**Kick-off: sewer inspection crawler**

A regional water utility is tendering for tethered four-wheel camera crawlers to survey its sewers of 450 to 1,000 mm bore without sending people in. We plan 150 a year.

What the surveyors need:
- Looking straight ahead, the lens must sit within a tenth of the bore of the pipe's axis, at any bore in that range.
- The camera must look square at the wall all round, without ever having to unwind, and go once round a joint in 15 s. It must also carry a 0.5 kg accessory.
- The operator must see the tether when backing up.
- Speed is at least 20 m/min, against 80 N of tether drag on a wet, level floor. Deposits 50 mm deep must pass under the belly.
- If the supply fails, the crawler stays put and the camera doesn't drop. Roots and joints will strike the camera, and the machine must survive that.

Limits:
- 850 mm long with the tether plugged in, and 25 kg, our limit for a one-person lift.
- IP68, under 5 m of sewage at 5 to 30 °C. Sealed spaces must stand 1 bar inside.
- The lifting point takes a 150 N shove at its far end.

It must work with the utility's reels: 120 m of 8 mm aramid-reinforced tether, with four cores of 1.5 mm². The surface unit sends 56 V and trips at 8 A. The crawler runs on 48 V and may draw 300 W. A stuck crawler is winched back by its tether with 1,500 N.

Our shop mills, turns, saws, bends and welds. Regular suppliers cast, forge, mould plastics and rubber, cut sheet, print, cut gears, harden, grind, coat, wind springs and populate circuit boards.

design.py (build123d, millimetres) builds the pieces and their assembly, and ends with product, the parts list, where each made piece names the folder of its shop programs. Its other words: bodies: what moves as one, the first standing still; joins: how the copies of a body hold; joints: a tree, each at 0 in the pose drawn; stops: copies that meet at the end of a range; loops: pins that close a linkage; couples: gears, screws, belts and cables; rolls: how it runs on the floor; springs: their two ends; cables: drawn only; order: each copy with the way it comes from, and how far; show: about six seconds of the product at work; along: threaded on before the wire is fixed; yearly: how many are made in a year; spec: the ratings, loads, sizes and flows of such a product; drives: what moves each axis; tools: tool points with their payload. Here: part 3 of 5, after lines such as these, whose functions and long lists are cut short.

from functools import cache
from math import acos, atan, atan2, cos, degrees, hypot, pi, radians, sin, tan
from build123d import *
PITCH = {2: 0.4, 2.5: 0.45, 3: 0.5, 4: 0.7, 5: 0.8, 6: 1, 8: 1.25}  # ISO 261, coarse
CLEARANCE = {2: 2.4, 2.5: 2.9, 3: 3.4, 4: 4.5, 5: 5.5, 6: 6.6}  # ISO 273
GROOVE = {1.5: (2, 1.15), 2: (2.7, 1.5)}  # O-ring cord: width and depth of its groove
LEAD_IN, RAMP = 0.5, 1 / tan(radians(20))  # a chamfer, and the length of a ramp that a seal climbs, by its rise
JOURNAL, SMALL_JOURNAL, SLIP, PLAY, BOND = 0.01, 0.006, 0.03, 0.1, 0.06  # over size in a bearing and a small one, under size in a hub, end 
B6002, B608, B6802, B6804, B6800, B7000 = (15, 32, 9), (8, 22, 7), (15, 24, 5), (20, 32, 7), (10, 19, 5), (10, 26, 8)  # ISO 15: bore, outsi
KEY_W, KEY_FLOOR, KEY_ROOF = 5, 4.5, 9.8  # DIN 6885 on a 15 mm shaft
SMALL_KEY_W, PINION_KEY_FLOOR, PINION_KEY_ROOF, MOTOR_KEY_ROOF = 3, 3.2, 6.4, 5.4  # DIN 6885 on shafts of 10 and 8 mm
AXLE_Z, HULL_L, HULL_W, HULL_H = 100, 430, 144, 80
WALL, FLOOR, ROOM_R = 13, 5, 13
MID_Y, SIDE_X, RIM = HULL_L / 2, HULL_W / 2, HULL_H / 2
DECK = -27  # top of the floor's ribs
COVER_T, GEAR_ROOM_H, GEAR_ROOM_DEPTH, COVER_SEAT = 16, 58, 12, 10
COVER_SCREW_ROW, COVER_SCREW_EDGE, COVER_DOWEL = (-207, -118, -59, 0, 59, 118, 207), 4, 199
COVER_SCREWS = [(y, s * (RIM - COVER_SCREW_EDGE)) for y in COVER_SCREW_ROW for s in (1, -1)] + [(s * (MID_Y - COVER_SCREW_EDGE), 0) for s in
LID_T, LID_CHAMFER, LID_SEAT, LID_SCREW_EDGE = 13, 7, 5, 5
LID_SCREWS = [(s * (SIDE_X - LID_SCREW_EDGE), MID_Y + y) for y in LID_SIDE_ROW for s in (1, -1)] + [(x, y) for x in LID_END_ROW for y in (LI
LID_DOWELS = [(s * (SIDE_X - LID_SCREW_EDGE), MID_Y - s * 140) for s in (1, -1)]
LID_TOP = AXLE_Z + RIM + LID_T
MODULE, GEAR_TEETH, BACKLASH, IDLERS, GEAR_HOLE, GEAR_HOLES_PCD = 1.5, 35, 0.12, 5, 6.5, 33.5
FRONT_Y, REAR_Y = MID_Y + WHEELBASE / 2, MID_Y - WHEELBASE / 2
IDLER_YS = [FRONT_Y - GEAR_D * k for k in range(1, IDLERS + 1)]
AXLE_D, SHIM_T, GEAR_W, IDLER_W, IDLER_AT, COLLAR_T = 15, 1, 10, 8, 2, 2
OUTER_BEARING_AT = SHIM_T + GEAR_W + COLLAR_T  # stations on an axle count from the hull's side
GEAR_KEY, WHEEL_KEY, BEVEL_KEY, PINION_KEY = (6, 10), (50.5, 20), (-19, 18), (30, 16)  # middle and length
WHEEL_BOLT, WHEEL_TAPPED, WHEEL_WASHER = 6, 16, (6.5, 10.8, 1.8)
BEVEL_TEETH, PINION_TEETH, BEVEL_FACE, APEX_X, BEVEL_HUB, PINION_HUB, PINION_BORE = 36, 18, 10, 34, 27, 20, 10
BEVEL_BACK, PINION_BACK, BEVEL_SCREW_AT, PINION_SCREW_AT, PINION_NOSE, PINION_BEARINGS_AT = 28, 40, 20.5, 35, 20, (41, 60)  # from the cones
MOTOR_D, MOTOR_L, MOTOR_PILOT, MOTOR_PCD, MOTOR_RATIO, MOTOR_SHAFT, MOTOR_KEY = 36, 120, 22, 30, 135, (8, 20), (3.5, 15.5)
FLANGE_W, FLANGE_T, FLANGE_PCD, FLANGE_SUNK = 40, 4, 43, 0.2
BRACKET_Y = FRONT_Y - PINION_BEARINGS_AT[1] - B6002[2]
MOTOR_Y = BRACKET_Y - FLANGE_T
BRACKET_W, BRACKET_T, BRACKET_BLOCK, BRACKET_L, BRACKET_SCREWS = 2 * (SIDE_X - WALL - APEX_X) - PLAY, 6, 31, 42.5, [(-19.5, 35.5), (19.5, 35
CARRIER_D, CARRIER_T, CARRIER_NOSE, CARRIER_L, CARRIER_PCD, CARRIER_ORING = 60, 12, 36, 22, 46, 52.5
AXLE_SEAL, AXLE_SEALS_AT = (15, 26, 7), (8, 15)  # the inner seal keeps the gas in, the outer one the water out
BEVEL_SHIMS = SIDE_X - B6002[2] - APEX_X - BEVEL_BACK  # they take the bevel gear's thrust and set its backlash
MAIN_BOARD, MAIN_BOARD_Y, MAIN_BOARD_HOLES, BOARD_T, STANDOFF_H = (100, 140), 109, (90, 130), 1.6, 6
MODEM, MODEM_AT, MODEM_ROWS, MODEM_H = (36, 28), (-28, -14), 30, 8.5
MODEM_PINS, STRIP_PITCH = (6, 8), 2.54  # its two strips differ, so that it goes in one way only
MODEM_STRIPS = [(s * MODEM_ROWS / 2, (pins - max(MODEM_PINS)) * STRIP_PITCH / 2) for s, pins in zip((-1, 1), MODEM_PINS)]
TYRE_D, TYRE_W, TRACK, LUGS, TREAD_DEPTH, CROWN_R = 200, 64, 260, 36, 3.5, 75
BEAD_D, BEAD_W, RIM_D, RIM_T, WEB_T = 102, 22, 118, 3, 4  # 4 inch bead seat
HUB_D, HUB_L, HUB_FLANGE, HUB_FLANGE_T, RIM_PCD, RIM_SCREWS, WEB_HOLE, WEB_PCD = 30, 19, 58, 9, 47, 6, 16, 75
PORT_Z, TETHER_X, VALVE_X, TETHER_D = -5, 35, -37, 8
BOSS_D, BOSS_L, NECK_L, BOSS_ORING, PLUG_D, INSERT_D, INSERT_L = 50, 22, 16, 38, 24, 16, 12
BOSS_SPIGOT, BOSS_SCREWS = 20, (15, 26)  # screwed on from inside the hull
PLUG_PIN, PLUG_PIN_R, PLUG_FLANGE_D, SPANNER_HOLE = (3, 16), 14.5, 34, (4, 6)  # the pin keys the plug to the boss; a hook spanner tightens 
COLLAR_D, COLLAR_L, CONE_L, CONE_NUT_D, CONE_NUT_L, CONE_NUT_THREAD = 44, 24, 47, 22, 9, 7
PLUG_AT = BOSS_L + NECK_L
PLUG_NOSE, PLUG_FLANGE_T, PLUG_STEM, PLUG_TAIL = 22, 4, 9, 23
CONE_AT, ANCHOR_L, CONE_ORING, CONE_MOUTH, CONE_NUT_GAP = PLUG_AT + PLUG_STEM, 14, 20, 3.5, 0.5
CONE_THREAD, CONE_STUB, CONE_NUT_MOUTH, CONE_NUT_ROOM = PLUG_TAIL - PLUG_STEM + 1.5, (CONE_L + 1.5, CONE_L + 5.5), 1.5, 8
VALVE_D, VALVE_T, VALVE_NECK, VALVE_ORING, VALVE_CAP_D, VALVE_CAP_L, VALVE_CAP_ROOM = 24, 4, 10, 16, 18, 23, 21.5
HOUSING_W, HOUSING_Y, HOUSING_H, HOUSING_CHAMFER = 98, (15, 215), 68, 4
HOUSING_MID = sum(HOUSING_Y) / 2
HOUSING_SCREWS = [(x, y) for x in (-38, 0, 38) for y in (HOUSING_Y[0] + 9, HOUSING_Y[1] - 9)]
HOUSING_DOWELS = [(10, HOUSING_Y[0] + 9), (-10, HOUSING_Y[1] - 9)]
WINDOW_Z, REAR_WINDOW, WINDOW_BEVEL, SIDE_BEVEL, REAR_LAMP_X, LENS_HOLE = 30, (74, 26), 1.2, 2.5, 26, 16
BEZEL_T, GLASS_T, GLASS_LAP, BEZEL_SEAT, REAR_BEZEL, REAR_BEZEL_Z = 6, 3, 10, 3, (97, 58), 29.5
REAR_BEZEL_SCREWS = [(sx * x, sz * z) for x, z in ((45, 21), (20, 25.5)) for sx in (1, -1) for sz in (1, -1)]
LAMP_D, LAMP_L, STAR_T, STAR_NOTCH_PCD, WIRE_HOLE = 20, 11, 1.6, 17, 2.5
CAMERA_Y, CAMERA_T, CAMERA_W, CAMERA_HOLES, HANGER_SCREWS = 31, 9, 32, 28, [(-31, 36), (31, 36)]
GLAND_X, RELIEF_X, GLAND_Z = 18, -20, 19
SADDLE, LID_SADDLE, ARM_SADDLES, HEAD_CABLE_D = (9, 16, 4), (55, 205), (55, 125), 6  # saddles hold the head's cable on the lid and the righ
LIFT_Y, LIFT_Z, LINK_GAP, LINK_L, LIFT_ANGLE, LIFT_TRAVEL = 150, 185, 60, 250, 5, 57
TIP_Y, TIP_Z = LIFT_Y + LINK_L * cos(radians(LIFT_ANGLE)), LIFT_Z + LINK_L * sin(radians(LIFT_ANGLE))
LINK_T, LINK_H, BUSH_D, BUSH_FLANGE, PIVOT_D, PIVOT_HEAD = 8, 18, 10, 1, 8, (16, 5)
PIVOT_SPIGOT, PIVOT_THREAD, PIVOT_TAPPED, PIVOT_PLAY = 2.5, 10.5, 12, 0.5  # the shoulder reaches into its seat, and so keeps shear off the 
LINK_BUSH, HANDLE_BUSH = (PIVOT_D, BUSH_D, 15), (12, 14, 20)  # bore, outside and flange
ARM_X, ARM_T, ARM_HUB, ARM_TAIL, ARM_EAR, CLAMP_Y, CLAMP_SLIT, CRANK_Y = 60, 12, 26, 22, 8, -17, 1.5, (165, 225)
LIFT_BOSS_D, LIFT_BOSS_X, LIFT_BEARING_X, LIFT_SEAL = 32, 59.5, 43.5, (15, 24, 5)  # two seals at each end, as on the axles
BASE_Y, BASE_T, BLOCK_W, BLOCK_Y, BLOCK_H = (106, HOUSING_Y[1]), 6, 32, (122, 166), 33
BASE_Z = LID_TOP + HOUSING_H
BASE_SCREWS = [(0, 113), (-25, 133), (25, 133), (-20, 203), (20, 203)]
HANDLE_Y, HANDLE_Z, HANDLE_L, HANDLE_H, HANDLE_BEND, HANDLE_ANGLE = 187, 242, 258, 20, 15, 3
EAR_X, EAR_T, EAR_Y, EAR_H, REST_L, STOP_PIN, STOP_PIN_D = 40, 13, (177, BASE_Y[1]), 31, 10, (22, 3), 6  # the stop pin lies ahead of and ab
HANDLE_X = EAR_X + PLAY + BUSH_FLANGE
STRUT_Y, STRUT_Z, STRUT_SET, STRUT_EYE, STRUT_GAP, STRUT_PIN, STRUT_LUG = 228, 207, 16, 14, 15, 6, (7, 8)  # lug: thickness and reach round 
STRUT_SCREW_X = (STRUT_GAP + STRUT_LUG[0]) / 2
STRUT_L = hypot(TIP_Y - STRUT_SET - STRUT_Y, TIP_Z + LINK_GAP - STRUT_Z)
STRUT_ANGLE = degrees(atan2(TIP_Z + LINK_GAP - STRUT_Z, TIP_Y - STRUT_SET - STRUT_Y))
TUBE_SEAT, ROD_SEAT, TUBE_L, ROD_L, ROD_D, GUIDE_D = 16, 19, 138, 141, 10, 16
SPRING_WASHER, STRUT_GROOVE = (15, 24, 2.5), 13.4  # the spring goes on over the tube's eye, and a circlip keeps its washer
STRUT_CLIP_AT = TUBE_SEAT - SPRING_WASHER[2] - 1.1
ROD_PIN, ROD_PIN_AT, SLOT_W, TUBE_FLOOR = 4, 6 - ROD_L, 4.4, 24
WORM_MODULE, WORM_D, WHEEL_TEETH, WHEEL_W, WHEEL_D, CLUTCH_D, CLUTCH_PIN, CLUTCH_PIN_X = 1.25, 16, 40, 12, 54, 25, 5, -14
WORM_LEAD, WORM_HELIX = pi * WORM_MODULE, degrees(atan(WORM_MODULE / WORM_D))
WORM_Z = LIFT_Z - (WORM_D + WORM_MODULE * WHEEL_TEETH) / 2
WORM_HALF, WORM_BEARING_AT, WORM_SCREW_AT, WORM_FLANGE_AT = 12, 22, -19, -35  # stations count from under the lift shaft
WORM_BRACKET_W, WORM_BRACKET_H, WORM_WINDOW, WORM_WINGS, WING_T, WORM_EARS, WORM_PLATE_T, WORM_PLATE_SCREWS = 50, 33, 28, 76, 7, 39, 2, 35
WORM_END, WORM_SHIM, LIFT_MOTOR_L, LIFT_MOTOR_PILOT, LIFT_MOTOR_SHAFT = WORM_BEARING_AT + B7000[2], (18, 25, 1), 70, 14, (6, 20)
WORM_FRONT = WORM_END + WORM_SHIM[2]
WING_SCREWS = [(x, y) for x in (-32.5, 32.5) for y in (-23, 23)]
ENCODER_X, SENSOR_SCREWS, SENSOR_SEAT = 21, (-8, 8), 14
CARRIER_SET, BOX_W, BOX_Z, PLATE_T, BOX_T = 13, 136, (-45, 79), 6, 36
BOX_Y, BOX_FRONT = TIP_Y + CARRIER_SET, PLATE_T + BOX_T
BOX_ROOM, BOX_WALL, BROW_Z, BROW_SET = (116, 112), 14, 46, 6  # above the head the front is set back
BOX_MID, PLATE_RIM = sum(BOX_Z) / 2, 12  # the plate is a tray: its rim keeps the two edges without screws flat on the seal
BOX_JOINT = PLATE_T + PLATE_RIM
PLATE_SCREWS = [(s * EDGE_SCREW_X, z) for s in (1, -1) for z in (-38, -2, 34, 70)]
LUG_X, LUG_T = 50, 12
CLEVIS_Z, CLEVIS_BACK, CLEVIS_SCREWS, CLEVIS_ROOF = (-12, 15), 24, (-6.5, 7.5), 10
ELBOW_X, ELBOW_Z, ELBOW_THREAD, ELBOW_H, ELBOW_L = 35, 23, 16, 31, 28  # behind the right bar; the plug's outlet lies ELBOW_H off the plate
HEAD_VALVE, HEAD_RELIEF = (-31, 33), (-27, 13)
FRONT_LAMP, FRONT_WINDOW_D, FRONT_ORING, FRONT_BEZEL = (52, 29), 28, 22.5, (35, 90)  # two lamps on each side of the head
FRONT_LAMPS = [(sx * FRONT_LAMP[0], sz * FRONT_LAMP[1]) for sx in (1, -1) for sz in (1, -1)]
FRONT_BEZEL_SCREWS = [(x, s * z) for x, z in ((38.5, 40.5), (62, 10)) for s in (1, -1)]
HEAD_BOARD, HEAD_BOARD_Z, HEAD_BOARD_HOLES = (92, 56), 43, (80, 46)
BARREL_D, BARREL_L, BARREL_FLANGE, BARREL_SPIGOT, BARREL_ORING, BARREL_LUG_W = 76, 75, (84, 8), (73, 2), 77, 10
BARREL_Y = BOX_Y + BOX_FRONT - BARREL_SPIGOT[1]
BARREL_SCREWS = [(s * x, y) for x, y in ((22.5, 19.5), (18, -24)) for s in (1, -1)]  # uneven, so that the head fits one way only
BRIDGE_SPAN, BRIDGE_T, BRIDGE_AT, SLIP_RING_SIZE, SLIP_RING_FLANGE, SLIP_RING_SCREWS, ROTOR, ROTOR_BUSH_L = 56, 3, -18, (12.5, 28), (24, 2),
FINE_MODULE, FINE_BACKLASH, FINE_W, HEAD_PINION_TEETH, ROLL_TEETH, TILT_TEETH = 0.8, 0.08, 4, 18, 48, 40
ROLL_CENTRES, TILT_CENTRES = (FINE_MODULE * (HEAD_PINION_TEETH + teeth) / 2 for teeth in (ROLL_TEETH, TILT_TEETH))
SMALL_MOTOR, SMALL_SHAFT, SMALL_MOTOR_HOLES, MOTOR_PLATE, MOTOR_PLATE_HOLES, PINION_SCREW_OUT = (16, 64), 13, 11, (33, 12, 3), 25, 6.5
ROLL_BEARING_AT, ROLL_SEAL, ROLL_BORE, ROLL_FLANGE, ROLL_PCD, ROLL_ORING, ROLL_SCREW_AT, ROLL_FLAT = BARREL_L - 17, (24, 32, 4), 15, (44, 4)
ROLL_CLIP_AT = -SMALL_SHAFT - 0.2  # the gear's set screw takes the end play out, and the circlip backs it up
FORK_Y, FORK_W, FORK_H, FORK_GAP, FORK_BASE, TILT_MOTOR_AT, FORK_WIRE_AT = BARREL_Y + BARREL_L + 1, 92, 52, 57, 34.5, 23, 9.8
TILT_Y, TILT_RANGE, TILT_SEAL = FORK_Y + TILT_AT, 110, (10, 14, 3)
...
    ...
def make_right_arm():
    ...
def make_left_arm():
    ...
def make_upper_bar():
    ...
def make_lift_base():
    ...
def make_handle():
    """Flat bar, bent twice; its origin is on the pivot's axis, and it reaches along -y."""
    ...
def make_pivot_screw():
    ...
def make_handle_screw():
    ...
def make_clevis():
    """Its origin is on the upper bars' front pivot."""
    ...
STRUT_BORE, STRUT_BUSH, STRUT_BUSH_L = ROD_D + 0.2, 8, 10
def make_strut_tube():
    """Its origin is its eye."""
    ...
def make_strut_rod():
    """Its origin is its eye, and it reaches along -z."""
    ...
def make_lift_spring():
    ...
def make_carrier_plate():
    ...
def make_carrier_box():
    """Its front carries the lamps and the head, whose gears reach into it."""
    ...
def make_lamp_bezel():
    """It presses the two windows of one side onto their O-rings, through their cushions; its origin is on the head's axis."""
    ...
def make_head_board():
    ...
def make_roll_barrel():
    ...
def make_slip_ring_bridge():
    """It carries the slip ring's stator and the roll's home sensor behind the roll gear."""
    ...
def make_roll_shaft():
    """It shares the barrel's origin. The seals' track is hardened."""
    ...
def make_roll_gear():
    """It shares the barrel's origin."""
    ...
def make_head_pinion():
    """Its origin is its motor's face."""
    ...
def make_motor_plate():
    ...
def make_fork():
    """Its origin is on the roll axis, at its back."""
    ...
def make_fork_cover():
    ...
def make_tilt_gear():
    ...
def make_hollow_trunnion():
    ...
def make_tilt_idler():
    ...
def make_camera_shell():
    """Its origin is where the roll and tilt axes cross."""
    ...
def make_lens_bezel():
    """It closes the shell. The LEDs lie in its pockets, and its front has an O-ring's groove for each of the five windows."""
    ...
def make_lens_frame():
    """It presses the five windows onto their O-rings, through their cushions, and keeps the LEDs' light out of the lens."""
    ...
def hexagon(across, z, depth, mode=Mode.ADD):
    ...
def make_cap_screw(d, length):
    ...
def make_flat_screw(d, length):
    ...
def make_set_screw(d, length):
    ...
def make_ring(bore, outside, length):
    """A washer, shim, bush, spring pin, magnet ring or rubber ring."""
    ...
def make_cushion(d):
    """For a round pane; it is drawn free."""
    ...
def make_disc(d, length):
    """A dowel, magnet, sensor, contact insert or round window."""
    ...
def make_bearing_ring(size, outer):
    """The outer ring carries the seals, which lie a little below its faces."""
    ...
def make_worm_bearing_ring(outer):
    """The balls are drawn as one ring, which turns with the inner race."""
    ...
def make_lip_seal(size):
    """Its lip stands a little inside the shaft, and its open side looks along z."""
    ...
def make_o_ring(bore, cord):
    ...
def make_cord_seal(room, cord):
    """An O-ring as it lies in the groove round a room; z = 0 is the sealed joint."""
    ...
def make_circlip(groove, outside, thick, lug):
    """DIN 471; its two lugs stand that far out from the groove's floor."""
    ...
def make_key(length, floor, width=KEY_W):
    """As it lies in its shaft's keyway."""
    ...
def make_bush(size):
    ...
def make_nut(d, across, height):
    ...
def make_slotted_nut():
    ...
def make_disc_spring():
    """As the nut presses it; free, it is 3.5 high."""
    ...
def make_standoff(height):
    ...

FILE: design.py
def bevel(teeth, mate, bore, hub, back, screw_at, first_gap):
    """A stock straight bevel gear; its origin is the apex of its cone, and its set screw looks along y."""
    cone = atan2(teeth, mate)
    reach = MODULE * hypot(teeth, mate) / 2
    toe, spur_teeth = 1 - BEVEL_FACE / reach, teeth / cos(cone)
    spur_r = MODULE * spur_teeth / 2

    def heel(height, size=1.0):
        return 2 * size * (reach * sin(cone) + height * cos(cone)), size * (reach * cos(cone) - height * sin(cone))

    flank = [(r, pi / spur_teeth - half_tooth(MODULE, spur_teeth, 0.16, r)) for r in (spur_r + MODULE * h for h in (-1.25, -0.8, -0.4, 0, 0.4, 0.8, 1.3))]
    gap = [(r * cos(a) - spur_r, r * sin(a)) for r, a in [*flank, *[(r, -a) for r, a in reversed(flank)]]]
    with BuildPart() as slot:
        for size in (toe - 0.03, 1.03):
            d, z = heel(0, size)
            with BuildSketch(Plane((d / 2, 0, z), (cos(cone), 0, -sin(cone)), (sin(cone), 0, cos(cone)))):
                Polygon(*[(size * u, size * v) for u, v in gap], align=None)
        loft(ruled=True)
    inner, outer = heel(-2.2 * MODULE, toe), heel(-2.2 * MODULE)
    with BuildPart() as gear:
        revolve(section((bore, inner[1]), inner, heel(MODULE, toe), heel(MODULE), outer, (hub, outer[1]), (hub, back, LEAD_IN), (bore, back, LEAD_IN)), Axis.Z)
        with PolarLocations(0, teeth, first_gap):
            add(slot.part, mode=Mode.SUBTRACT)
        drilled([(0, hub / 2, screw_at)], AHEAD, 4, hub / 2)
        block((0, KEY_ROOF if bore == AXLE_D else PINION_KEY_ROOF), both(KEY_W if bore == AXLE_D else SMALL_KEY_W), (0, back), Mode.SUBTRACT)
    return gear.part


@cache
def make_bevel_gear():
    return bevel(BEVEL_TEETH, PINION_TEETH, AXLE_D, BEVEL_HUB, BEVEL_BACK, BEVEL_SCREW_AT, 180 / BEVEL_TEETH)


@cache
def make_bevel_pinion():
    return bevel(PINION_TEETH, BEVEL_TEETH, PINION_BORE, PINION_HUB, PINION_BACK, PINION_SCREW_AT, 0)


@cache
def make_worm_wheel():
    """A stock wheel: its rim is hollowed to the worm and its teeth wrap round it. One tooth lies on +x in the middle plane."""
    pitch_r, centres = WORM_MODULE * WHEEL_TEETH / 2, LIFT_Z - WORM_Z
    flank = [(r, pi / WHEEL_TEETH - half_tooth(WORM_MODULE, WHEEL_TEETH, 0.25, r)) for r in (pitch_r + WORM_MODULE * h for h in (-1.25, 0, 1.4))]
    with BuildPart() as gap:
        with BuildSketch():
            with BuildLine():
                sides = [ThreePointArc(*[(r * cos(a), s * r * sin(a)) for r, a in flank]) for s in (1, -1)]
                for end in (0, 1):
                    Line(sides[0] @ end, sides[1] @ end)
            make_face()
        revolve(axis=Axis((centres + 4, 0, 0), AHEAD))  # the hob is larger than the worm, which crowns the teeth
    with BuildPart() as wheel:
        Cylinder(WHEEL_D / 2, WHEEL_W)
        Torus(centres, WORM_D / 2 - WORM_MODULE, mode=Mode.SUBTRACT)
        with PolarLocations(0, WHEEL_TEETH, 180 / WHEEL_TEETH):
            add(Rot(-WORM_HELIX, 0, 0) * gap.part, mode=Mode.SUBTRACT)
        bored([(0, 0, -WHEEL_W / 2)], DOWN, (CLUTCH_D, WHEEL_W))
    return wheel.part


@cache
def make_drive_motor():
    """Gearhead, motor, and the cap over brake and encoder; z = 0 is its face, as on all motors."""
    d = MOTOR_D
    with BuildPart() as motor:
        revolve(section((0, -MOTOR_L), (d - 3, -MOTOR_L, 1), (d - 3, -100), (d - 1, -100), (d - 1, -50), (d, -50), (d, 0, LEAD_IN), (MOTOR_PILOT - SLIP, 0), (MOTOR_PILOT - SLIP, 2, 0.3), (8.1, 2), (8.1, -10), (0, -10)), Axis.Z)
        drilled([(x, y, 0) for x, y in circle_of(MOTOR_PCD, 4, 45)], UP, 3, 7)
    return motor.part


@cache
def make_drive_motor_shaft():
    with BuildPart() as shaft:
        revolve(section((0, -10), (MOTOR_SHAFT[0], -10), (*MOTOR_SHAFT, LEAD_IN), (0, MOTOR_SHAFT[1])), Axis.Z)
        block((0, MOTOR_KEY_ROOF - 0.2), both(SMALL_KEY_W), MOTOR_KEY)  # its key
    return shaft.part


@cache
def make_lift_motor():
    with BuildPart() as motor:
        revolve(section((0, -LIFT_MOTOR_L), (27, -LIFT_MOTOR_L, 1), (27, -34), (28, -34), (28, 0), (LIFT_MOTOR_PILOT - SLIP, 0), (LIFT_MOTOR_PILOT - SLIP, 2, 0.3), (0, 2)), Axis.Z)
        extrude(outline(WORM_EARS + 9, 12, 5), -3)
        drilled([(x, 0, 0) for x in both(WORM_EARS)], UP, CLEARANCE[3], 3)
        drilled([(0, 0, 2)], UP, 6.1, 10)
    return motor.part


@cache
def make_small_motor():
    d, length = SMALL_MOTOR
    with BuildPart() as motor:
        revolve(section((0, -length), (d, -length, LEAD_IN), (d, 0, 0.3), (4.95, 0), (4.95, 1.5), (3.1, 1.5), (3.1, -5), (0, -5)), Axis.Z)
        drilled([(x, 0, 0) for x in both(SMALL_MOTOR_HOLES)], UP, 2, 4)
    return motor.part


@cache
def make_flatted_shaft(d, inside, length):
    with BuildPart() as shaft:
        revolve(section((0, -inside), (d, -inside), (d, length, 0.3), (0, length)), Axis.Z)
        block((d / 2 - 0.5, d), both(d), (3, length), Mode.SUBTRACT)
    return shaft.part


@cache
def make_lamp():
    """A power LED on its star board, under its optic; the solder pads lie on top, beside the notches."""
    with BuildPart() as lamp:
        revolve(section((0, 0), (LAMP_D, 0), (LAMP_D, STAR_T), (LAMP_D / 2, STAR_T), (LAMP_D, LAMP_L - 1), (LAMP_D, LAMP_L), (0, LAMP_L)), Axis.Z)
        with BuildSketch():
            with PolarLocations(LAMP_D / 2, 6):
                SlotCenterToCenter(LAMP_D - STAR_NOTCH_PCD, 3.2)
        extrude(amount=STAR_T, mode=Mode.SUBTRACT)
    return lamp.part


@cache
def make_window(size):
    with BuildPart() as window:
        extrude(outline(*stadium(*size), GLASS_LAP / 2), GLASS_T)
    return window.part


@cache
def make_rear_camera():
    """Board camera with an M12 lens; z = 0 is its back."""
    lens = CAMERA_Y + CAMERA_T - HOUSING_Y[0] - 1
    with BuildPart() as camera:
        extrude(outline(CAMERA_W, CAMERA_W, 2), CAMERA_T)
        revolve(section((0, 0), (14, 0), (14, lens, LEAD_IN), (10, lens), (8, lens - 1), (0, lens - 0.3)), Axis.Z)
        drilled([(x, y, 0) for x, y in corners_of(CAMERA_HOLES, CAMERA_HOLES)], DOWN, 2, 5)
    return camera.part


@cache
def make_zoom_camera():
    """z = 0 is its back."""
    with BuildPart() as camera:
        extrude(outline(30, 40, 4), 44)
        revolve(section((0, 0), (27, 0), (27, 56, LEAD_IN), (22, 56), (20, 54), (0, 55.5)), Axis.Z)
        block((-10, -4), both(12), (-5, 0))  # its socket, with the plug that enters from the left
        drilled([(x, y, 0) for x, y in ZOOM_SCREWS], DOWN, 3, 7)
    return camera.part


@cache
def make_modem():
    """A daughterboard on two pin strips."""
    with BuildPart() as modem:
        for at, pins in zip(MODEM_STRIPS, MODEM_PINS):
            with Locations(at):
                Box(STRIP_PITCH, pins * STRIP_PITCH, MODEM_H, align=STANDING)
        with Locations((0, 0, MODEM_H)):
            Box(*MODEM, BOARD_T, align=STANDING)
            Box(10, 10, BOARD_T + 1.2, align=STANDING)
    return modem.part


@cache
def make_angle_sensor():
    with BuildPart() as sensor:
        Box(7, 22, 1.6, align=STANDING)
        Box(7, 10, 4.5, align=STANDING)
        drilled([(0, y, 1.6) for y in SENSOR_SCREWS], UP, CLEARANCE[2], 1.6)
    return sensor.part


@cache
def make_fill_valve():
    """Its stem has the 8V1 thread of tyre pumps."""
    with BuildPart() as valve:
        revolve(section((2.5, -6), (6, -6, LEAD_IN), (6, 0), (7.7, 0), (7.7, 10, LEAD_IN), (5, 10), (5, 5), (2.5, 5)), Axis.Z)
        hexagon(9, 0, 2.5)
    return valve.part


@cache
def make_gland():
    with BuildPart() as gland:
        revolve(section((0, -8), (12, -8), (12, 5.5), (16.7, 5.5), (16.7, 16), (12, 22), (0, 22)), Axis.Z)
        hexagon(15, 0, 3.5)
        drilled([(0, 0, 22)], UP, 6.5, 30)
    return gland.part


@cache
def make_elbow_plug():
    """M12 panel socket with its right-angle plug and coupling nut; the lead leaves along -y."""
    with BuildPart() as plug:
        revolve(section((0, -PLATE_T - 1), (ELBOW_THREAD, -PLATE_T - 1), (ELBOW_THREAD, 0), (14, 0), (14, 13), (15, 13, LEAD_IN), (15, 23, LEAD_IN), (14, 23), (14, ELBOW_H + 7.5, 2), (0, ELBOW_H + 7.5)), Axis.Z)
        hexagon(18, 0, 4)
        with Locations(Plane((0, 0, ELBOW_H), z_dir=BACK)):
            Cone(6.5, 4.5, ELBOW_L, align=STANDING)
    return plug.part


@cache
def make_relief_valve():
    """A sprung poppet that vents under its cap."""
    with BuildPart() as valve:
        revolve(section((6, -7), (12, -7, LEAD_IN), (12, 0), (14, 0), (14, 12, 1), (0, 12), (0, 2), (6, 2)), Axis.Z)
        hexagon(17, 0, 5)
        drilled([(0, 0, 0)], DOWN, 6, 2)
    return valve.part

@cache
def make_dust_cap():
    """It seals the head's fill valve."""
    with BuildPart() as cap:
        revolve(section((7.7, 3), (10, 3, 0.3), (10, 13, 1), (0, 13), (0, 10), (7.7, 10)), Axis.Z)
    return cap.part


@cache
def make_cable_saddle():
    """A screw-on saddle with its tie; the cable lies along y."""
    width, length, height = SADDLE
    with BuildPart() as saddle:
        extrude(outline(width, length, 2), height)
        with Locations(Plane((0, length / 2 - 2.5, height + HEAD_CABLE_D / 2), z_dir=AHEAD)):
            Cylinder(HEAD_CABLE_D / 2 + 1, 2.5)
            Cylinder(HEAD_CABLE_D / 2, 2.5, mode=Mode.SUBTRACT)
        countersunk([(0, 0, height - 1)], UP, 3, height)
        drilled([(0, 0, height)], UP, 7, 1)
    return saddle.part


@cache
def make_slip_ring_stator():
    """z = 0 is the face of its flange that lies on the bridge."""
    (d, length), (flange, thick) = SLIP_RING_SIZE, SLIP_RING_FLANGE
    with BuildPart() as stator:
        revolve(section((0, -thick), (flange, -thick), (flange, 0), (d, 0), (d, length, LEAD_IN), (ROTOR[0] + PLAY, length), (ROTOR[0] + PLAY, length - 5), (0, length - 5)), Axis.Z)
        drilled([(0, y, 0) for y in both(SLIP_RING_SCREWS)], UP, CLEARANCE[2], thick)
    return stator.part


@cache
def make_rotor_bush():
    """Soft, so that it turns the slip ring's rotor without loading it; the gas passes through its holes."""
    with BuildPart() as bush:
        revolve(section((ROTOR[0] - PLAY, 0), (ROLL_BORE + PLAY, 0), (ROLL_BORE + PLAY, ROTOR_BUSH_L, LEAD_IN), (ROTOR[0] - PLAY, ROTOR_BUSH_L)), Axis.Z)
        drilled([(x, y, 0) for x, y in circle_of((ROTOR[0] + ROLL_BORE) / 2, 6)], DOWN, 3, ROTOR_BUSH_L)
    return bush.part


@cache
def make_inline_plug(size):
    """A mated pair, lying along x."""
    with BuildPart() as plug:
        Box(*size, align=STANDING)
    return plug.part


# ---------------------------------------------------------------- Places


def frame(origin, z, x=RIGHT):
    return Plane(origin, x, z).location


def side(s, x, y, z):
    """On the right (s = 1) or the left: z looks outwards and y up."""
    return frame((s * x, y, z), (s, 0, 0), (0, s, 0))


def on(places, z=0, points=((0, 0),), turn=Rot(0, 0, 0)):
    """The same points at height z in each of the places."""
    return [place * Pos(x, y, z) * turn for place in places for x, y in points]


SIDES, FLIP, TO_X, TO_Y = (1, -1), Rot(180, 0, 0), Rot(0, 90, 0), Rot(-90, 0, 0)
BACK_TO_BACK = (FLIP, Rot(0, 0, 0))
WHEELS = [(s, y) for s in SIDES for y in (FRONT_Y, REAR_Y)]
AXLES = [side(s, SIDE_X, y, AXLE_Z) for s, y in WHEELS]
HUBS, CARRIERS = on(AXLES, TRACK / 2 - SIDE_X), on(AXLES, COVER_T)
AXLE_BEARINGS = [place * Pos(0, 0, z) for place in AXLES for z in (-B6002[2], OUTER_BEARING_AT)]
IDLER_SEATS = [side(s, SIDE_X, y, AXLE_Z) for s in SIDES for y in IDLER_YS]
COVERS = [side(s, SIDE_X, MID_Y, AXLE_Z) for s in SIDES]
BEVELS = [side(s, APEX_X, FRONT_Y, AXLE_Z) for s in SIDES]
PINIONS = [frame((s * APEX_X, FRONT_Y, AXLE_Z), BACK) for s in SIDES]
MOTORS = [frame((s * APEX_X, MOTOR_Y, AXLE_Z), AHEAD) for s in SIDES]
PINION_BEARINGS = [place * Pos(0, 0, z) for place in PINIONS for z in PINION_BEARINGS_AT]
BRACKETS = [Pos(s * APEX_X, BRACKET_Y, AXLE_Z) for s in SIDES]
MAIN = Pos(0, MAIN_BOARD_Y, AXLE_Z + DECK + STANDOFF_H)
BOSS, VALVE = (frame((x, 0, AXLE_Z + PORT_Z), BACK) for x in (TETHER_X, VALVE_X))
PLUG, CONE = BOSS * Pos(0, 0, PLUG_AT), BOSS * Pos(0, 0, CONE_AT)
LID, HOUSING, BASE = Pos(0, 0, AXLE_Z + RIM), Pos(0, 0, LID_TOP), Pos(0, 0, BASE_Z)
REAR_WALL, REAR_FRAME = (frame((0, HOUSING_Y[0], LID_TOP + z), BACK) for z in (WINDOW_Z, REAR_BEZEL_Z))
REAR_CAMERA = frame((0, CAMERA_Y + CAMERA_T, LID_TOP + WINDOW_Z), BACK)
ARMS, BARS = (Pos(0, LIFT_Y, z) * Rot(LIFT_ANGLE, 0, 0) for z in (LIFT_Z, LIFT_Z + LINK_GAP))
SHAFT = ARMS * side(1, 0, 0, 0)
SHAFT_ENDS = [side(s, 0, LIFT_Y, LIFT_Z) for s in SIDES]
WORM_BRACKET = Pos(0, LIFT_Y, WORM_Z)
WORM, WORM_CASE = WORM_BRACKET * frame((0, 0, 0), AHEAD, UP), WORM_BRACKET * frame((0, 0, 0), AHEAD)
WORM_BEARINGS = [WORM * Pos(0, 0, z) for z in (-WORM_END, WORM_BEARING_AT)]
SADDLES = [HOUSING * Pos(*LID_SADDLE, 0), *on([ARMS], LINK_H / 2, [(ARM_X + ARM_T / 2, y) for y in ARM_SADDLES])]
PIVOT_SEATS = [(BLOCK_W / 2, LIFT_Y, LIFT_Z + LINK_GAP), (BLOCK_W / 2, TIP_Y, TIP_Z + LINK_GAP), (LUG_X, TIP_Y, TIP_Z)]
PIVOTS = [side(s, *seat) for seat in PIVOT_SEATS for s in SIDES]
HANDLE_PIVOTS = [side(s, EAR_X, HANDLE_Y, HANDLE_Z) for s in SIDES]
STRUT = Pos(0, STRUT_Y, STRUT_Z) * Rot(STRUT_ANGLE - 90, 0, 0)
STRUT_TOP = (0, TIP_Y - STRUT_SET, TIP_Z + LINK_GAP)
BOX = Pos(0, BOX_Y, TIP_Z)
BOX_BACK = BOX * frame((0, 0, 0), BACK)
LAMP_WALL = BOX * frame((0, BOX_FRONT, 0), AHEAD)
LAMP_BEZELS = [LAMP_WALL, LAMP_WALL * Rot(0, 0, 180)]
FILL_PORTS = [VALVE * Pos(0, 0, VALVE_T + VALVE_NECK), BOX_BACK * Pos(*HEAD_VALVE, 0)]
HEAD_BOARD_AT = BOX * frame((0, BOX_FRONT - BOX_WALL - STANDOFF_H, HEAD_BOARD_Z), BACK)
BARREL = frame((0, BARREL_Y, TIP_Z), AHEAD)
BRIDGE = BARREL * Pos(0, 0, BRIDGE_AT - BRIDGE_T)
SMALL_MOTORS = [frame((0, BARREL_Y, TIP_Z - ROLL_CENTRES), BACK), side(1, TILT_MOTOR_X, FORK_Y + TILT_MOTOR_AT, TIP_Z)]
SMALL_CASES = [SMALL_MOTORS[0], SMALL_MOTORS[1] * Rot(0, 0, 90)]
ROLL_BEARINGS = [BARREL, BARREL * Pos(0, 0, ROLL_BEARING_AT)]
TRUNNIONS = [side(s, FORK_FLOOR_X, TILT_Y, TIP_Z) for s in SIDES]
FORK_CHEEKS = [frame((s * FORK_W / 2, FORK_Y, TIP_Z), (s, 0, 0), AHEAD) for s in SIDES]
FORK = Pos(0, FORK_Y, TIP_Z)
TILT_IDLER = side(1, FORK_FLOOR_X, FORK_Y + TILT_MOTOR_AT + TILT_CENTRES, TIP_Z)
SHELL = Pos(0, TILT_Y, TIP_Z)
SHELL_FRONT, ZOOM = (SHELL * frame((0, y, 0), AHEAD) for y in (SHELL_Y[1], SHELL_Y[0] + SHELL_BACK))
LENS_FACE = SHELL_FRONT * Pos(0, 0, LENS_BEZEL_T)
FACE_RING, WINDOW_RING = (GROOVE[cord][1] / 2 for cord in (1.5, 2))  # how deep the middle of an O-ring lies in its groove
PLUG_ORING, TRUNNION_ORING = 21.5, 6

if __name__ == "__main__":
    assembly = Compound(children=[
        Pos(0, 0, AXLE_Z) * make_hull(),  # Hull-1
        *[p * make_side_cover() for p in COVERS],  # Side cover
        *[p * make_cord_seal(GEAR_ROOM, 2) for p in on(COVERS, turn=FLIP)],  # Cover seal
        *[p * make_cap_screw(4, 16) for p in on(COVERS, COVER_SEAT, COVER_SCREWS)],  # Cover screw
        *[p * make_disc(4, 12) for p in on(COVERS, -7, [(y, 0) for y in both(2 * COVER_DOWEL)])],  # Cover dowel
        *[p * make_bearing_carrier() for p in CARRIERS],  # Bearing carrier
        *[p * make_o_ring(CARRIER_ORING, 1.5) for p in on(CARRIERS, -FACE_RING)],  # Carrier O-ring
        *[p * make_flat_screw(4, 10) for p in on(AXLES, GEAR_ROOM_DEPTH, circle_of(CARRIER_PCD, 4, 45), FLIP)],  # Carrier screw
        *[p * Pos(0, 0, AXLE_SEALS_AT[1]) * turn * make_lip_seal(AXLE_SEAL) for p in CARRIERS for turn in BACK_TO_BACK],  # Axle seal
        *[p * make_bearing_ring(B6002, True) for p in AXLE_BEARINGS],  # Axle bearing outer ring
        *[p * make_bearing_ring(B6002, False) for p in AXLE_BEARINGS],  # Axle bearing inner ring
        *[p * make_drive_axle() for p in AXLES[::2]],  # Drive axle
        *[p * make_stub_axle() for p in AXLES[1::2]],  # Stub axle
        *[p * make_ring(AXLE_D + PLAY, 21, SHIM_T) for p in AXLES],  # Axle shim
        *[p * make_axle_gear() for p in on(AXLES, SHIM_T)],  # Axle gear
        *[p * make_key(GEAR_KEY[1], KEY_FLOOR) for p in on(AXLES, GEAR_KEY[0])],  # Gear key
        *[p * make_idler_pin() for p in IDLER_SEATS],  # Idler pin
        *[p * make_idler_gear() for p in on(IDLER_SEATS, IDLER_AT)],  # Idler gear
        *[p * make_bearing_ring(B608, True) for p in on(IDLER_SEATS, IDLER_AT)],  # Idler bearing outer ring
        *[p * make_bearing_ring(B608, False) for p in on(IDLER_SEATS, IDLER_AT)],  # Idler bearing inner ring
        *[p * make_ring(AXLE_D + PLAY, 21, BEVEL_SHIMS) for p in on(BEVELS, BEVEL_BACK)],  # Bevel shims
        *[p * make_bevel_gear() for p in BEVELS],  # Bevel gear
        *[p * make_key(BEVEL_KEY[1], KEY_FLOOR) for p in on(AXLES[::2], BEVEL_KEY[0])],  # Bevel key
        *[p * make_set_screw(4, 6) for p in on(BEVELS, BEVEL_SCREW_AT, [(0, (AXLE_D - SLIP) / 2 + 6)], TO_Y)],  # Bevel set screw
        *[p * make_bevel_pinion() for p in PINIONS],  # Bevel pinion
        *[p * make_set_screw(4, 5) for p in on(PINIONS, PINION_SCREW_AT, [(0, (PINION_BORE - SLIP) / 2 + 5)], TO_Y)],  # Pinion set screw
        *[p * make_pinion_shaft() for p in PINIONS],  # Pinion shaft
        *[p * make_key(PINION_KEY[1], PINION_KEY_FLOOR, SMALL_KEY_W) for p in on(PINIONS, PINION_KEY[0])],  # Pinion key
        *[p * make_bearing_ring(B6002, True) for p in PINION_BEARINGS],  # Pinion bearing outer ring
        *[p * make_bearing_ring(B6002, False) for p in PINION_BEARINGS],  # Pinion bearing inner ring
        *[p * make_drive_motor() for p in MOTORS],  # Drive motor
        *[p * make_drive_motor_shaft() for p in MOTORS],  # Drive motor shaft
        *[p * make_flat_screw(3, 10) for p in on(MOTORS, FLANGE_T - FLANGE_SUNK, circle_of(MOTOR_PCD, 4, 45))],  # Drive motor screw
        *[p * make_motor_flange() for p in MOTORS],  # Motor flange
        *[p * make_cap_screw(3, 10) for p in on(MOTORS, 0, circle_of(FLANGE_PCD, 4, 45), FLIP)],  # Flange screw
        *[p * make_motor_bracket() for p in BRACKETS],  # Motor bracket
        *[p * make_cap_screw(4, 12) for p in on(BRACKETS, DECK + BRACKET_T, BRACKET_SCREWS)],  # Bracket screw
        *[p * make_wheel_hub() for p in HUBS],  # Wheel hub
        *[p * make_key(WHEEL_KEY[1], KEY_FLOOR) for p in on(AXLES, WHEEL_KEY[0])],  # Wheel key
        *[p * turn * make_rim_half() for p in HUBS for turn in BACK_TO_BACK],  # Rim half
        *[p * make_tyre() for p in HUBS],  # Tyre
        *[p * make_hub_cap() for p in on(HUBS, WEB_T)],  # Hub cap
        *[p * make_cap_screw(5, 20) for p in on(HUBS, 2 * WEB_T, circle_of(RIM_PCD, RIM_SCREWS))],  # Rim screw
        *[p * make_ring(*WHEEL_WASHER) for p in on(HUBS, 2 * WEB_T)],  # Wheel washer
        *[p * make_cap_screw(WHEEL_BOLT, 20) for p in on(HUBS, 2 * WEB_T + WHEEL_WASHER[2])],  # Wheel bolt
        MAIN * make_main_board(),  # Main board-1
        MAIN * Pos(*MODEM_AT, BOARD_T) * make_modem(),  # Modem-1
        *[p * make_standoff(STANDOFF_H) for p in on([MAIN], -STANDOFF_H, corners_of(*MAIN_BOARD_HOLES)) + on([HEAD_BOARD_AT], -STANDOFF_H, corners_of(*HEAD_BOARD_HOLES))],  # Standoff
        *[p * make_cap_screw(3, 6) for p in on([MAIN], BOARD_T, corners_of(*MAIN_BOARD_HOLES)) + on([HEAD_BOARD_AT], BOARD_T, corners_of(*HEAD_BOARD_HOLES))],  # Board screw
        BOSS * make_connector_boss(),  # Connector boss-1
        BOSS * Pos(0, 0, -FACE_RING) * make_o_ring(BOSS_ORING, 1.5),  # Boss O-ring-1
        *[p * make_cap_screw(4, 20) for p in on([BOSS], -WALL, corners_of(*BOSS_SCREWS), FLIP)],  # Boss screw
        PLUG * Pos(0, 0, -PLUG_NOSE) * make_disc(INSERT_D - BOND, INSERT_L),  # Tether socket insert-1
        PLUG * Pos(0, 0, -PLUG_NOSE - 0.5 - INSERT_L) * make_disc(INSERT_D - BOND, INSERT_L),  # Tether pin insert-1
        PLUG * Pos(0, PLUG_PIN_R, PLUG_FLANGE_T - 0.2 - PLUG_PIN[1]) * make_disc(*PLUG_PIN),  # Plug pin-1
        PLUG * make_plug_body(),  # Plug body-1
        *[PLUG * Pos(0, 0, z + 1) * make_o_ring(PLUG_ORING, 1.5) for z in PLUG_RINGS_AT],  # Plug O-ring
        PLUG * make_plug_collar(),  # Plug collar-1
        PLUG * Pos(0, 0, PLUG_TAIL) * make_cable_anchor(),  # Cable anchor-1
        CONE * Pos(0, 0, CONE_MOUTH / 2) * make_o_ring(CONE_ORING, 1.5),  # Cone O-ring-1
        CONE * make_plug_cone(),  # Plug cone-1
        CONE * Pos(0, 0, CONE_STUB[1]) * make_ring(TETHER_D, 12.8, 3.5),  # Tether seal-1
        CONE * Pos(0, 0, CONE_L + CONE_NUT_GAP) * make_cone_nut(),  # Cone nut-1
        VALVE * make_valve_boss(),  # Valve boss-1
        VALVE * Pos(0, 0, -FACE_RING) * make_o_ring(VALVE_ORING, 1.5),  # Valve O-ring-1
        VALVE * Pos(0, 0, -WALL) * FLIP * Rot(0, 0, 30) * make_nut(12, 18, 6),  # Valve nut-1
        *[p * make_ring(6.1, 11, 1) for p in FILL_PORTS],  # Valve sealing washer
        FILL_PORTS[0] * Pos(0, 0, 1) * make_fill_valve(),  # Fill valve-1
        FILL_PORTS[1] * Pos(0, 0, 1) * make_fill_valve(),  # Head valve-1
        FILL_PORTS[1] * Pos(0, 0, 1) * make_dust_cap(),  # Head valve cap-1
        *[p * make_relief_valve() for p in (HOUSING * frame((RELIEF_X, HOUSING_Y[1], GLAND_Z), AHEAD), BOX_BACK * Pos(*HEAD_RELIEF, 0))],  # Relief valve
        VALVE * Pos(0, 0, VALVE_T) * make_valve_cap(),  # Valve cap-1
        LID * make_lid(),  # Lid-1
        LID * Pos(0, MID_Y, 0) * make_cord_seal(HULL_ROOM, 2),  # Lid seal-1
        *[p * make_cap_screw(4, 12) for p in on([LID], LID_SEAT, LID_SCREWS)],  # Lid screw
        *[p * make_disc(4, 10) for p in on([LID], -6, LID_DOWELS)],  # Lid dowel
        *[p * make_cable_saddle() for p in SADDLES],  # Cable saddle
        *[p * make_flat_screw(3, 8) for p in on(SADDLES, SADDLE[2] - 1)],  # Saddle screw
        HOUSING * make_lift_housing(),  # Lift housing-1
        HOUSING * Pos(0, HOUSING_MID, 0) * FLIP * make_cord_seal(HOUSING_FOOT, 2),  # Housing seal-1
        *[p * make_cap_screw(4, 20) for p in on([LID], 0, HOUSING_SCREWS, FLIP)],  # Housing screw
        *[p * make_disc(4, 12) for p in on([HOUSING], -7, HOUSING_DOWELS)],  # Housing dowel
        REAR_FRAME * make_rear_bezel(),  # Rear bezel-1
        REAR_WALL * make_window(REAR_WINDOW),  # Rear window-1
        REAR_WALL * make_cord_seal(stadium(*REAR_WINDOW), 2),  # Rear window seal-1
        REAR_WALL * Pos(0, 0, GLASS_T) * make_rear_cushion(),  # Rear cushion-1
        *[p * make_cap_screw(3, 8) for p in on([REAR_FRAME], BEZEL_SEAT, REAR_BEZEL_SCREWS)],  # Rear bezel screw
        *[p * make_lamp() for p in on([REAR_WALL], -LAMP_L - 0.2, [(x, 0) for x in both(2 * REAR_LAMP_X)])],  # Rear lamp
        HOUSING * make_camera_hanger(),  # Camera hanger-1
        *[p * make_flat_screw(3, 10) for p in on([BASE], 0, HANGER_SCREWS)],  # Hanger screw
        REAR_CAMERA * make_rear_camera(),  # Rear camera-1
        *[p * make_cap_screw(2, 6) for p in on([REAR_CAMERA], -3, corners_of(CAMERA_HOLES, CAMERA_HOLES), FLIP)],  # Rear camera screw
        HOUSING * frame((GLAND_X, HOUSING_Y[1], GLAND_Z), AHEAD) * make_gland(),  # Cable gland-1
        SHAFT * make_lift_shaft(),  # Lift shaft-1
        *[p * make_bearing_ring(B6802, True) for p in on(SHAFT_ENDS, LIFT_BEARING_X)],  # Lift bearing outer ring
        *[p * make_bearing_ring(B6802, False) for p in on(SHAFT_ENDS, LIFT_BEARING_X)],  # Lift bearing inner ring
        *[p * make_circlip(14.3, 18, 1, 3.6) for p in on(SHAFT_ENDS, LIFT_CLIP_X + 0.05)],  # Lift circlip
        *[p * turn * make_lip_seal(LIFT_SEAL) for p in on(SHAFT_ENDS, LIFT_BOSS_X - LIFT_SEAL[2]) for turn in BACK_TO_BACK],  # Lift seal
        SHAFT * make_clutch_hub(),  # Clutch hub-1
        SHAFT * Pos(0, -CLUTCH_BOSS / 2, CLUTCH_PIN_X) * TO_Y * make_ring(CLUTCH_PIN - 2, CLUTCH_PIN, CLUTCH_BOSS),  # Clutch pin-1
        frame((0, LIFT_Y, LIFT_Z), RIGHT, DOWN) * make_worm_wheel(),  # Worm wheel-1
        SHAFT * Pos(0, 0, WHEEL_W / 2) * make_disc_spring(),  # Clutch disc spring-1
        SHAFT * Pos(0, 0, CLUTCH_NUT_AT) * make_slotted_nut(),  # Clutch nut-1
        SHAFT * Pos(0, 0, ENCODER_X - 3) * make_ring(AXLE_D + 0.05, 26, 6),  # Encoder magnet ring-1
        WORM_BRACKET * Pos(ENCODER_X, 0, SENSOR_SEAT) * make_angle_sensor(),  # Lift angle sensor-1
        *[p * make_cap_screw(2, 6) for p in on([WORM_BRACKET], SENSOR_SEAT + 1.6, [(ENCODER_X, y) for y in SENSOR_SCREWS])],  # Sensor screw
        WORM_BRACKET * make_worm_bracket(),  # Worm bracket-1
        *[p * make_cap_screw(4, 12) for p in on([HOUSING * Pos(0, LIFT_Y, 0)], WING_T, WING_SCREWS)],  # Worm bracket screw
        WORM * make_worm(),  # Worm-1
        WORM * Pos(2.5 + 3, 0, WORM_SCREW_AT) * TO_X * make_set_screw(3, 3),  # Worm set screw-1
        *[p * make_worm_bearing_ring(True) for p in WORM_BEARINGS],  # Worm bearing outer ring
        *[p * make_worm_bearing_ring(False) for p in WORM_BEARINGS],  # Worm bearing inner ring
        WORM * Pos(0, 0, WORM_END) * make_ring(*WORM_SHIM),  # Worm shim-1
        WORM_CASE * Pos(0, 0, WORM_FRONT) * make_worm_bearing_plate(),  # Worm bearing plate-1
        *[p * make_cap_screw(3, 6) for p in on([WORM_CASE], WORM_FRONT + WORM_PLATE_T, [(x, 0) for x in both(WORM_PLATE_SCREWS)])],  # Worm plate screw
        WORM_CASE * Pos(0, 0, WORM_FLANGE_AT) * make_lift_motor(),  # Lift motor-1
        WORM * Pos(0, 0, WORM_FLANGE_AT) * make_flatted_shaft(LIFT_MOTOR_SHAFT[0], 8, LIFT_MOTOR_SHAFT[1]),  # Lift motor shaft-1
        *[p * make_cap_screw(3, 8) for p in on([WORM_CASE], WORM_FLANGE_AT - 3, [(x, 0) for x in both(WORM_EARS)], FLIP)],  # Lift motor screw
        ARMS * make_right_arm(),  # Right arm-1
        ARMS * make_left_arm(),  # Left arm-1
        *[SHAFT * Pos(0, 0, s * ARM_KEY[0]) * make_key(ARM_KEY[1], KEY_FLOOR) for s in SIDES],  # Arm key
        *[p * make_cap_screw(4, 16) for p in on([ARMS], ARM_EAR, [(s * (ARM_X + ARM_T / 2), CLAMP_Y) for s in SIDES])],  # Arm clamp screw
        *[BARS * side(s, BLOCK_W / 2 + PLAY + BUSH_FLANGE, LINK_L / 2, 0) * make_upper_bar() for s in SIDES],  # Upper bar
        *[p * make_pivot_screw() for p in PIVOTS],  # Pivot screw
        *[p * make_bush(LINK_BUSH) for p in on(PIVOTS, PLAY)],  # Pivot bush
        BASE * make_lift_base(),  # Lift base-1
        *[p * make_flat_screw(5, 14) for p in on([BASE], BASE_T, BASE_SCREWS)],  # Base screw
        Pos(0, HANDLE_Y, HANDLE_Z) * Rot(-HANDLE_ANGLE, 0, 0) * make_handle(),  # Handle-1
        *[p * make_handle_screw() for p in HANDLE_PIVOTS],  # Handle screw
        *[p * make_bush(HANDLE_BUSH) for p in on(HANDLE_PIVOTS, PLAY)],  # Handle bush
        *[side(s, HANDLE_X + LINK_T - 20, HANDLE_Y + STOP_PIN[0], HANDLE_Z + STOP_PIN[1]) * make_disc(STOP_PIN_D, 20) for s in SIDES],  # Handle stop pin
        STRUT * make_strut_tube(),  # Strut tube-1
        STRUT * Pos(0, 0, STRUT_L) * make_strut_rod(),  # Strut rod-1
        *[STRUT * Pos(-STRUT_BUSH_L / 2, 0, z) * TO_X * make_ring(STRUT_PIN + 0.05, STRUT_BUSH + 0.04, STRUT_BUSH_L) for z in (0, STRUT_L)],  # Strut bush
        STRUT * Pos(-GUIDE_D / 2, 0, STRUT_L + ROD_PIN_AT) * TO_X * make_disc(ROD_PIN, GUIDE_D),  # Strut stop pin-1
        STRUT * Pos(0, 0, TUBE_SEAT) * make_lift_spring(),  # Lift spring-1
        STRUT * Pos(0, 0, TUBE_SEAT - SPRING_WASHER[2]) * make_ring(*SPRING_WASHER),  # Strut washer-1
        STRUT * Pos(0, 0, STRUT_CLIP_AT + PLAY) * make_circlip(STRUT_GROOVE, 17.5, 1, 3.5),  # Strut circlip-1
        *[side(1, -14, y, z) * make_disc(STRUT_PIN, 28) for y, z in ((STRUT_Y, STRUT_Z), STRUT_TOP[1:])],  # Strut pin
        *[Pos(STRUT_SCREW_X, y, z + STRUT_PIN / 2 + 5) * make_set_screw(3, 5) for y, z in ((STRUT_Y, STRUT_Z), STRUT_TOP[1:])],  # Strut set screw
        Pos(0, TIP_Y, TIP_Z + LINK_GAP) * make_clevis(),  # Clevis-1

        *[p * make_ring(5.1, 10, 1) for p in on([BOX_BACK], -PLATE_T, [(0, LINK_GAP + z) for z in CLEVIS_SCREWS], FLIP)],  # Clevis sealing washer
        *[p * make_cap_screw(5, 14) for p in on([BOX_BACK], -PLATE_T - 1, [(0, LINK_GAP + z) for z in CLEVIS_SCREWS], FLIP)],  # Clevis screw
        BOX * make_carrier_plate(),  # Carrier plate-1
        BOX_BACK * Pos(ELBOW_X, ELBOW_Z, 0) * make_elbow_plug(),  # Elbow plug-1
        *[p * make_cap_screw(3, 20) for p in on([BOX_BACK], BEZEL_SEAT - PLATE_T, PLATE_SCREWS)],  # Carrier plate screw
        BOX * make_carrier_box(),  # Carrier box-1
        BOX_BACK * Pos(0, BOX_MID, -BOX_JOINT) * make_cord_seal((*BOX_ROOM, 7), 2),  # Carrier box seal-1
        HEAD_BOARD_AT * make_head_board(),  # Head board-1
        *[p * make_lamp_bezel() for p in LAMP_BEZELS],  # Lamp bezel
        *[p * make_disc(FRONT_WINDOW_D, GLASS_T) for p in on([LAMP_WALL], 0, FRONT_LAMPS)],  # Lamp window
        *[p * make_o_ring(FRONT_ORING, 2) for p in on([LAMP_WALL], -WINDOW_RING, FRONT_LAMPS)],  # Lamp window seal
        *[p * make_cushion(FRONT_WINDOW_D) for p in on([LAMP_WALL], GLASS_T, FRONT_LAMPS)],  # Lamp cushion
        *[p * make_flat_screw(3, 12) for p in on(LAMP_BEZELS, BEZEL_T, FRONT_BEZEL_SCREWS)],  # Lamp bezel screw
        *[p * make_lamp() for p in on([LAMP_WALL], -LAMP_L - 0.2, FRONT_LAMPS)],  # Front lamp
        BARREL * make_roll_barrel(),  # Roll barrel-1
        LAMP_WALL * Pos(0, 0, -FACE_RING) * make_o_ring(BARREL_ORING, 1.5),  # Barrel O-ring-1
        *[p * make_cap_screw(4, 20) for p in on([LAMP_WALL], -BOX_WALL, BARREL_SCREWS, FLIP)],  # Barrel screw
        *[p * make_bearing_ring(B6804, True) for p in ROLL_BEARINGS],  # Roll bearing outer ring
        *[p * make_bearing_ring(B6804, False) for p in ROLL_BEARINGS],  # Roll bearing inner ring
        *[BARREL * Pos(0, 0, BARREL_L - 0.5 - ROLL_SEAL[2]) * turn * make_lip_seal(ROLL_SEAL) for turn in BACK_TO_BACK],  # Roll seal
        BARREL * make_roll_shaft(),  # Roll shaft-1
        BARREL * make_roll_gear(),  # Roll gear-1
        BARREL * Pos(ROLL_FLAT + 5, 0, ROLL_SCREW_AT) * TO_X * make_set_screw(3, 5),  # Roll gear set screw-1
        BARREL * Pos(0, 0, ROLL_CLIP_AT - 1.25) * make_circlip(19, 23, 1.2, 4),  # Roll circlip-1
        BARREL * Pos(*HOME_AT, -SMALL_SHAFT) * make_disc(*HOME_MAGNET),  # Roll home magnet-1
        BARREL * Pos(*HOME_AT, HOME_SENSOR_AT) * make_disc(*HOME_SENSOR),  # Roll home sensor-1
        *[p * make_standoff(-BRIDGE_AT) for p in on([BARREL], 0, [(x, 0) for x in both(BRIDGE_SPAN)], FLIP)],  # Bridge standoff
        BRIDGE * make_slip_ring_bridge(),  # Slip ring bridge-1
        *[p * make_cap_screw(3, 8) for p in on([BRIDGE], 0, [(x, 0) for x in both(BRIDGE_SPAN)], FLIP)],  # Bridge screw
        BRIDGE * make_slip_ring_stator(),  # Slip ring stator-1
        *[p * make_cap_screw(2, 5) for p in on([BRIDGE], -SLIP_RING_FLANGE[1], [(0, y) for y in both(SLIP_RING_SCREWS)], FLIP)],  # Slip ring screw
        BRIDGE * Pos(0, 0, SLIP_RING_SIZE[1] - 5) * make_disc(ROTOR[0], ROTOR[1] + 5),  # Slip ring rotor-1
        BRIDGE * Pos(0, 0, SLIP_RING_SIZE[1] + 1) * make_rotor_bush(),  # Rotor bush-1
        *[p * make_small_motor() for p in SMALL_CASES],  # Head motor
        *[p * make_flatted_shaft(3, 5, SMALL_SHAFT) for p in SMALL_MOTORS],  # Head motor shaft
        *[p * make_motor_plate() for p in SMALL_CASES],  # Motor plate
        *[p * make_flat_screw(2, 6) for p in on(SMALL_CASES, MOTOR_PLATE[2], [(x, 0) for x in both(SMALL_MOTOR_HOLES)])],  # Head motor screw
        *[p * make_cap_screw(3, 8) for p in on(SMALL_CASES, MOTOR_PLATE[2], [(x, 0) for x in both(MOTOR_PLATE_HOLES)])],  # Motor plate screw
        *[p * make_head_pinion() for p in SMALL_MOTORS],  # Head pinion
        *[p * make_set_screw(2.5, 4) for p in on(SMALL_MOTORS, PINION_SCREW_OUT, [(1 + 4, 0)], TO_X)],  # Head pinion set screw
        FORK * make_fork(),  # Fork-1
        *[FORK * frame((-FORK_FLOOR_X, CHEEK_PLUG_AT[0], s * CHEEK_PLUG_AT[1]), LEFT, AHEAD) * make_inline_plug(CHEEK_PLUG) for s in SIDES],  # Cheek plug
        SHELL * side(-1, FORK_GAP / 2 + HOME_WALL, TILT_HOME_AT, 0) * make_disc(*HOME_SENSOR),  # Tilt home sensor-1
        SHELL * side(-1, SHELL_W / 2 - HOME_MAGNET[1] - 0.5, TILT_HOME_AT, 0) * make_disc(*HOME_MAGNET),  # Tilt home magnet-1
        BARREL * Pos(0, 0, FORK_Y - BARREL_Y + ROLL_FLANGE[1] + FACE_RING) * make_o_ring(ROLL_ORING, 1.5),  # Fork O-ring-1
        *[p * make_flat_screw(3, 8) for p in on([BARREL], FORK_Y - BARREL_Y, circle_of(ROLL_PCD, 4, 45), FLIP)],  # Fork screw
        *[p * make_fork_cover() for p in FORK_CHEEKS],  # Fork cover
        *[p * make_cord_seal(FORK_ROOM, 1.5) for p in on(FORK_CHEEKS, 0, [(FORK_ROOM_AT, 0)])],  # Fork cover seal
        *[p * make_flat_screw(2.5, 8) for p in on(FORK_CHEEKS, FORK_COVER_T, FORK_SCREWS)],  # Fork cover screw
        *[p * make_bearing_ring(B6800, True) for p in on(TRUNNIONS, -B6800[2])],  # Tilt bearing outer ring
        *[p * make_bearing_ring(B6800, False) for p in on(TRUNNIONS, -B6800[2])],  # Tilt bearing inner ring
        *[p * turn * make_lip_seal(TILT_SEAL) for p in on(TRUNNIONS, -B6800[2] - 0.5 - TILT_SEAL[2]) for turn in BACK_TO_BACK],  # Tilt seal
        TRUNNIONS[0] * make_tilt_gear(),  # Tilt gear-1
        TRUNNIONS[1] * make_hollow_trunnion(),  # Hollow trunnion-1
        TILT_IDLER * Rot(0, 0, 180 / TILT_TEETH) * make_tilt_idler(),  # Tilt idler-1
        TILT_IDLER * Pos(0, 0, -7.2) * make_disc(4, 12),  # Tilt idler pin-1
        SHELL * make_camera_shell(),  # Camera shell-1
        *[p * make_o_ring(TRUNNION_ORING, 1.5) for p in on(TRUNNIONS, TRUNNION_GLAND_X[0] + 1 - FORK_FLOOR_X)],  # Trunnion O-ring
        *[p * make_set_screw(3, 5) for p in on([SHELL], TRUNNION_FLAT + 5, [(s * TRUNNION_SCREW_X, 0) for s in SIDES])],  # Trunnion set screw
        ZOOM * make_zoom_camera(),  # Zoom camera-1
        *[p * make_flat_screw(3, 16) for p in on([ZOOM], -SHELL_BACK, ZOOM_SCREWS, FLIP)],  # Zoom camera screw
        SHELL * frame((-SHELL_ROOM[0] / 2, LED_PLUG_AT, 0), RIGHT, AHEAD) * make_inline_plug(LED_PLUG),  # LED plug-1
        SHELL_FRONT * make_lens_bezel(),  # Lens bezel-1
        SHELL_FRONT * make_cord_seal(SHELL_ROOM, 1.5),  # Lens bezel seal-1
        *[p * make_cap_screw(3, 10) for p in on([SHELL_FRONT], LENS_BEZEL_SEAT, LENS_BEZEL_SCREWS)],  # Lens bezel screw
        LENS_FACE * Pos(0, 0, -WINDOW_RING) * make_o_ring(LENS_ORING, 2),  # Lens window seal-1
        LENS_FACE * make_disc(LENS_WINDOW_D, GLASS_T),  # Lens window-1
        LENS_FACE * Pos(0, 0, GLASS_T) * make_cushion(LENS_WINDOW_D),  # Lens cushion-1
        *[p * make_disc(*HEAD_LED) for p in on([LENS_FACE], -HEAD_LED[1] - 0.2, HEAD_LEDS)],  # Head LED
        *[p * make_o_ring(LED_ORING, 1.5) for p in on([LENS_FACE], -FACE_RING, HEAD_LEDS)],  # LED window seal
        *[p * make_disc(LED_WINDOW_D, GLASS_T) for p in on([LENS_FACE], 0, HEAD_LEDS)],  # LED window
        *[p * make_cushion(LED_WINDOW_D) for p in on([LENS_FACE], GLASS_T, HEAD_LEDS)],  # LED cushion
        LENS_FACE * make_lens_frame(),  # Lens frame-1
        *[p * make_flat_screw(2.5, 10) for p in on([LENS_FACE], BEZEL_T, LENS_FRAME_SCREWS)],  # Lens frame screw
    ])


# ---------------------------------------------------------------- The product


def thread(male, d, pitch, z0, z1):
    return {"male": male, "d": d, "pitch": pitch, "from": [0, 0, z0], "to": [0, 0, z1]}


def tapping(points, into, d, depth, pitch=None):
    return [{"male": False, "d": d, "pitch": pitch or PITCH[d], "from": list(p), "to": list(Vector(p) + Vector(into) * depth)} for p in points]


def pivot_thread(s, x, y, z):
    return tapping([(s * (x - PIVOT_SPIGOT), y, z)], (-s, 0, 0), 6, PIVOT_TAPPED - PIVOT_SPIGOT)


def made(name, material, finish, threads=(), **more):
    return name, {"folder": name.lower().replace(" ", "_"), "material": material, "finish": finish, **({"threads": list(threads)} if threads else {}), **more}


def bought(name, sold_as, finish="stainless steel", **more):
    return name, {"bought": sold_as, "finish": finish, **more}


def rubber(name, sold_as):
    return bought(name, sold_as, "black rubber", material="rubber NBR")
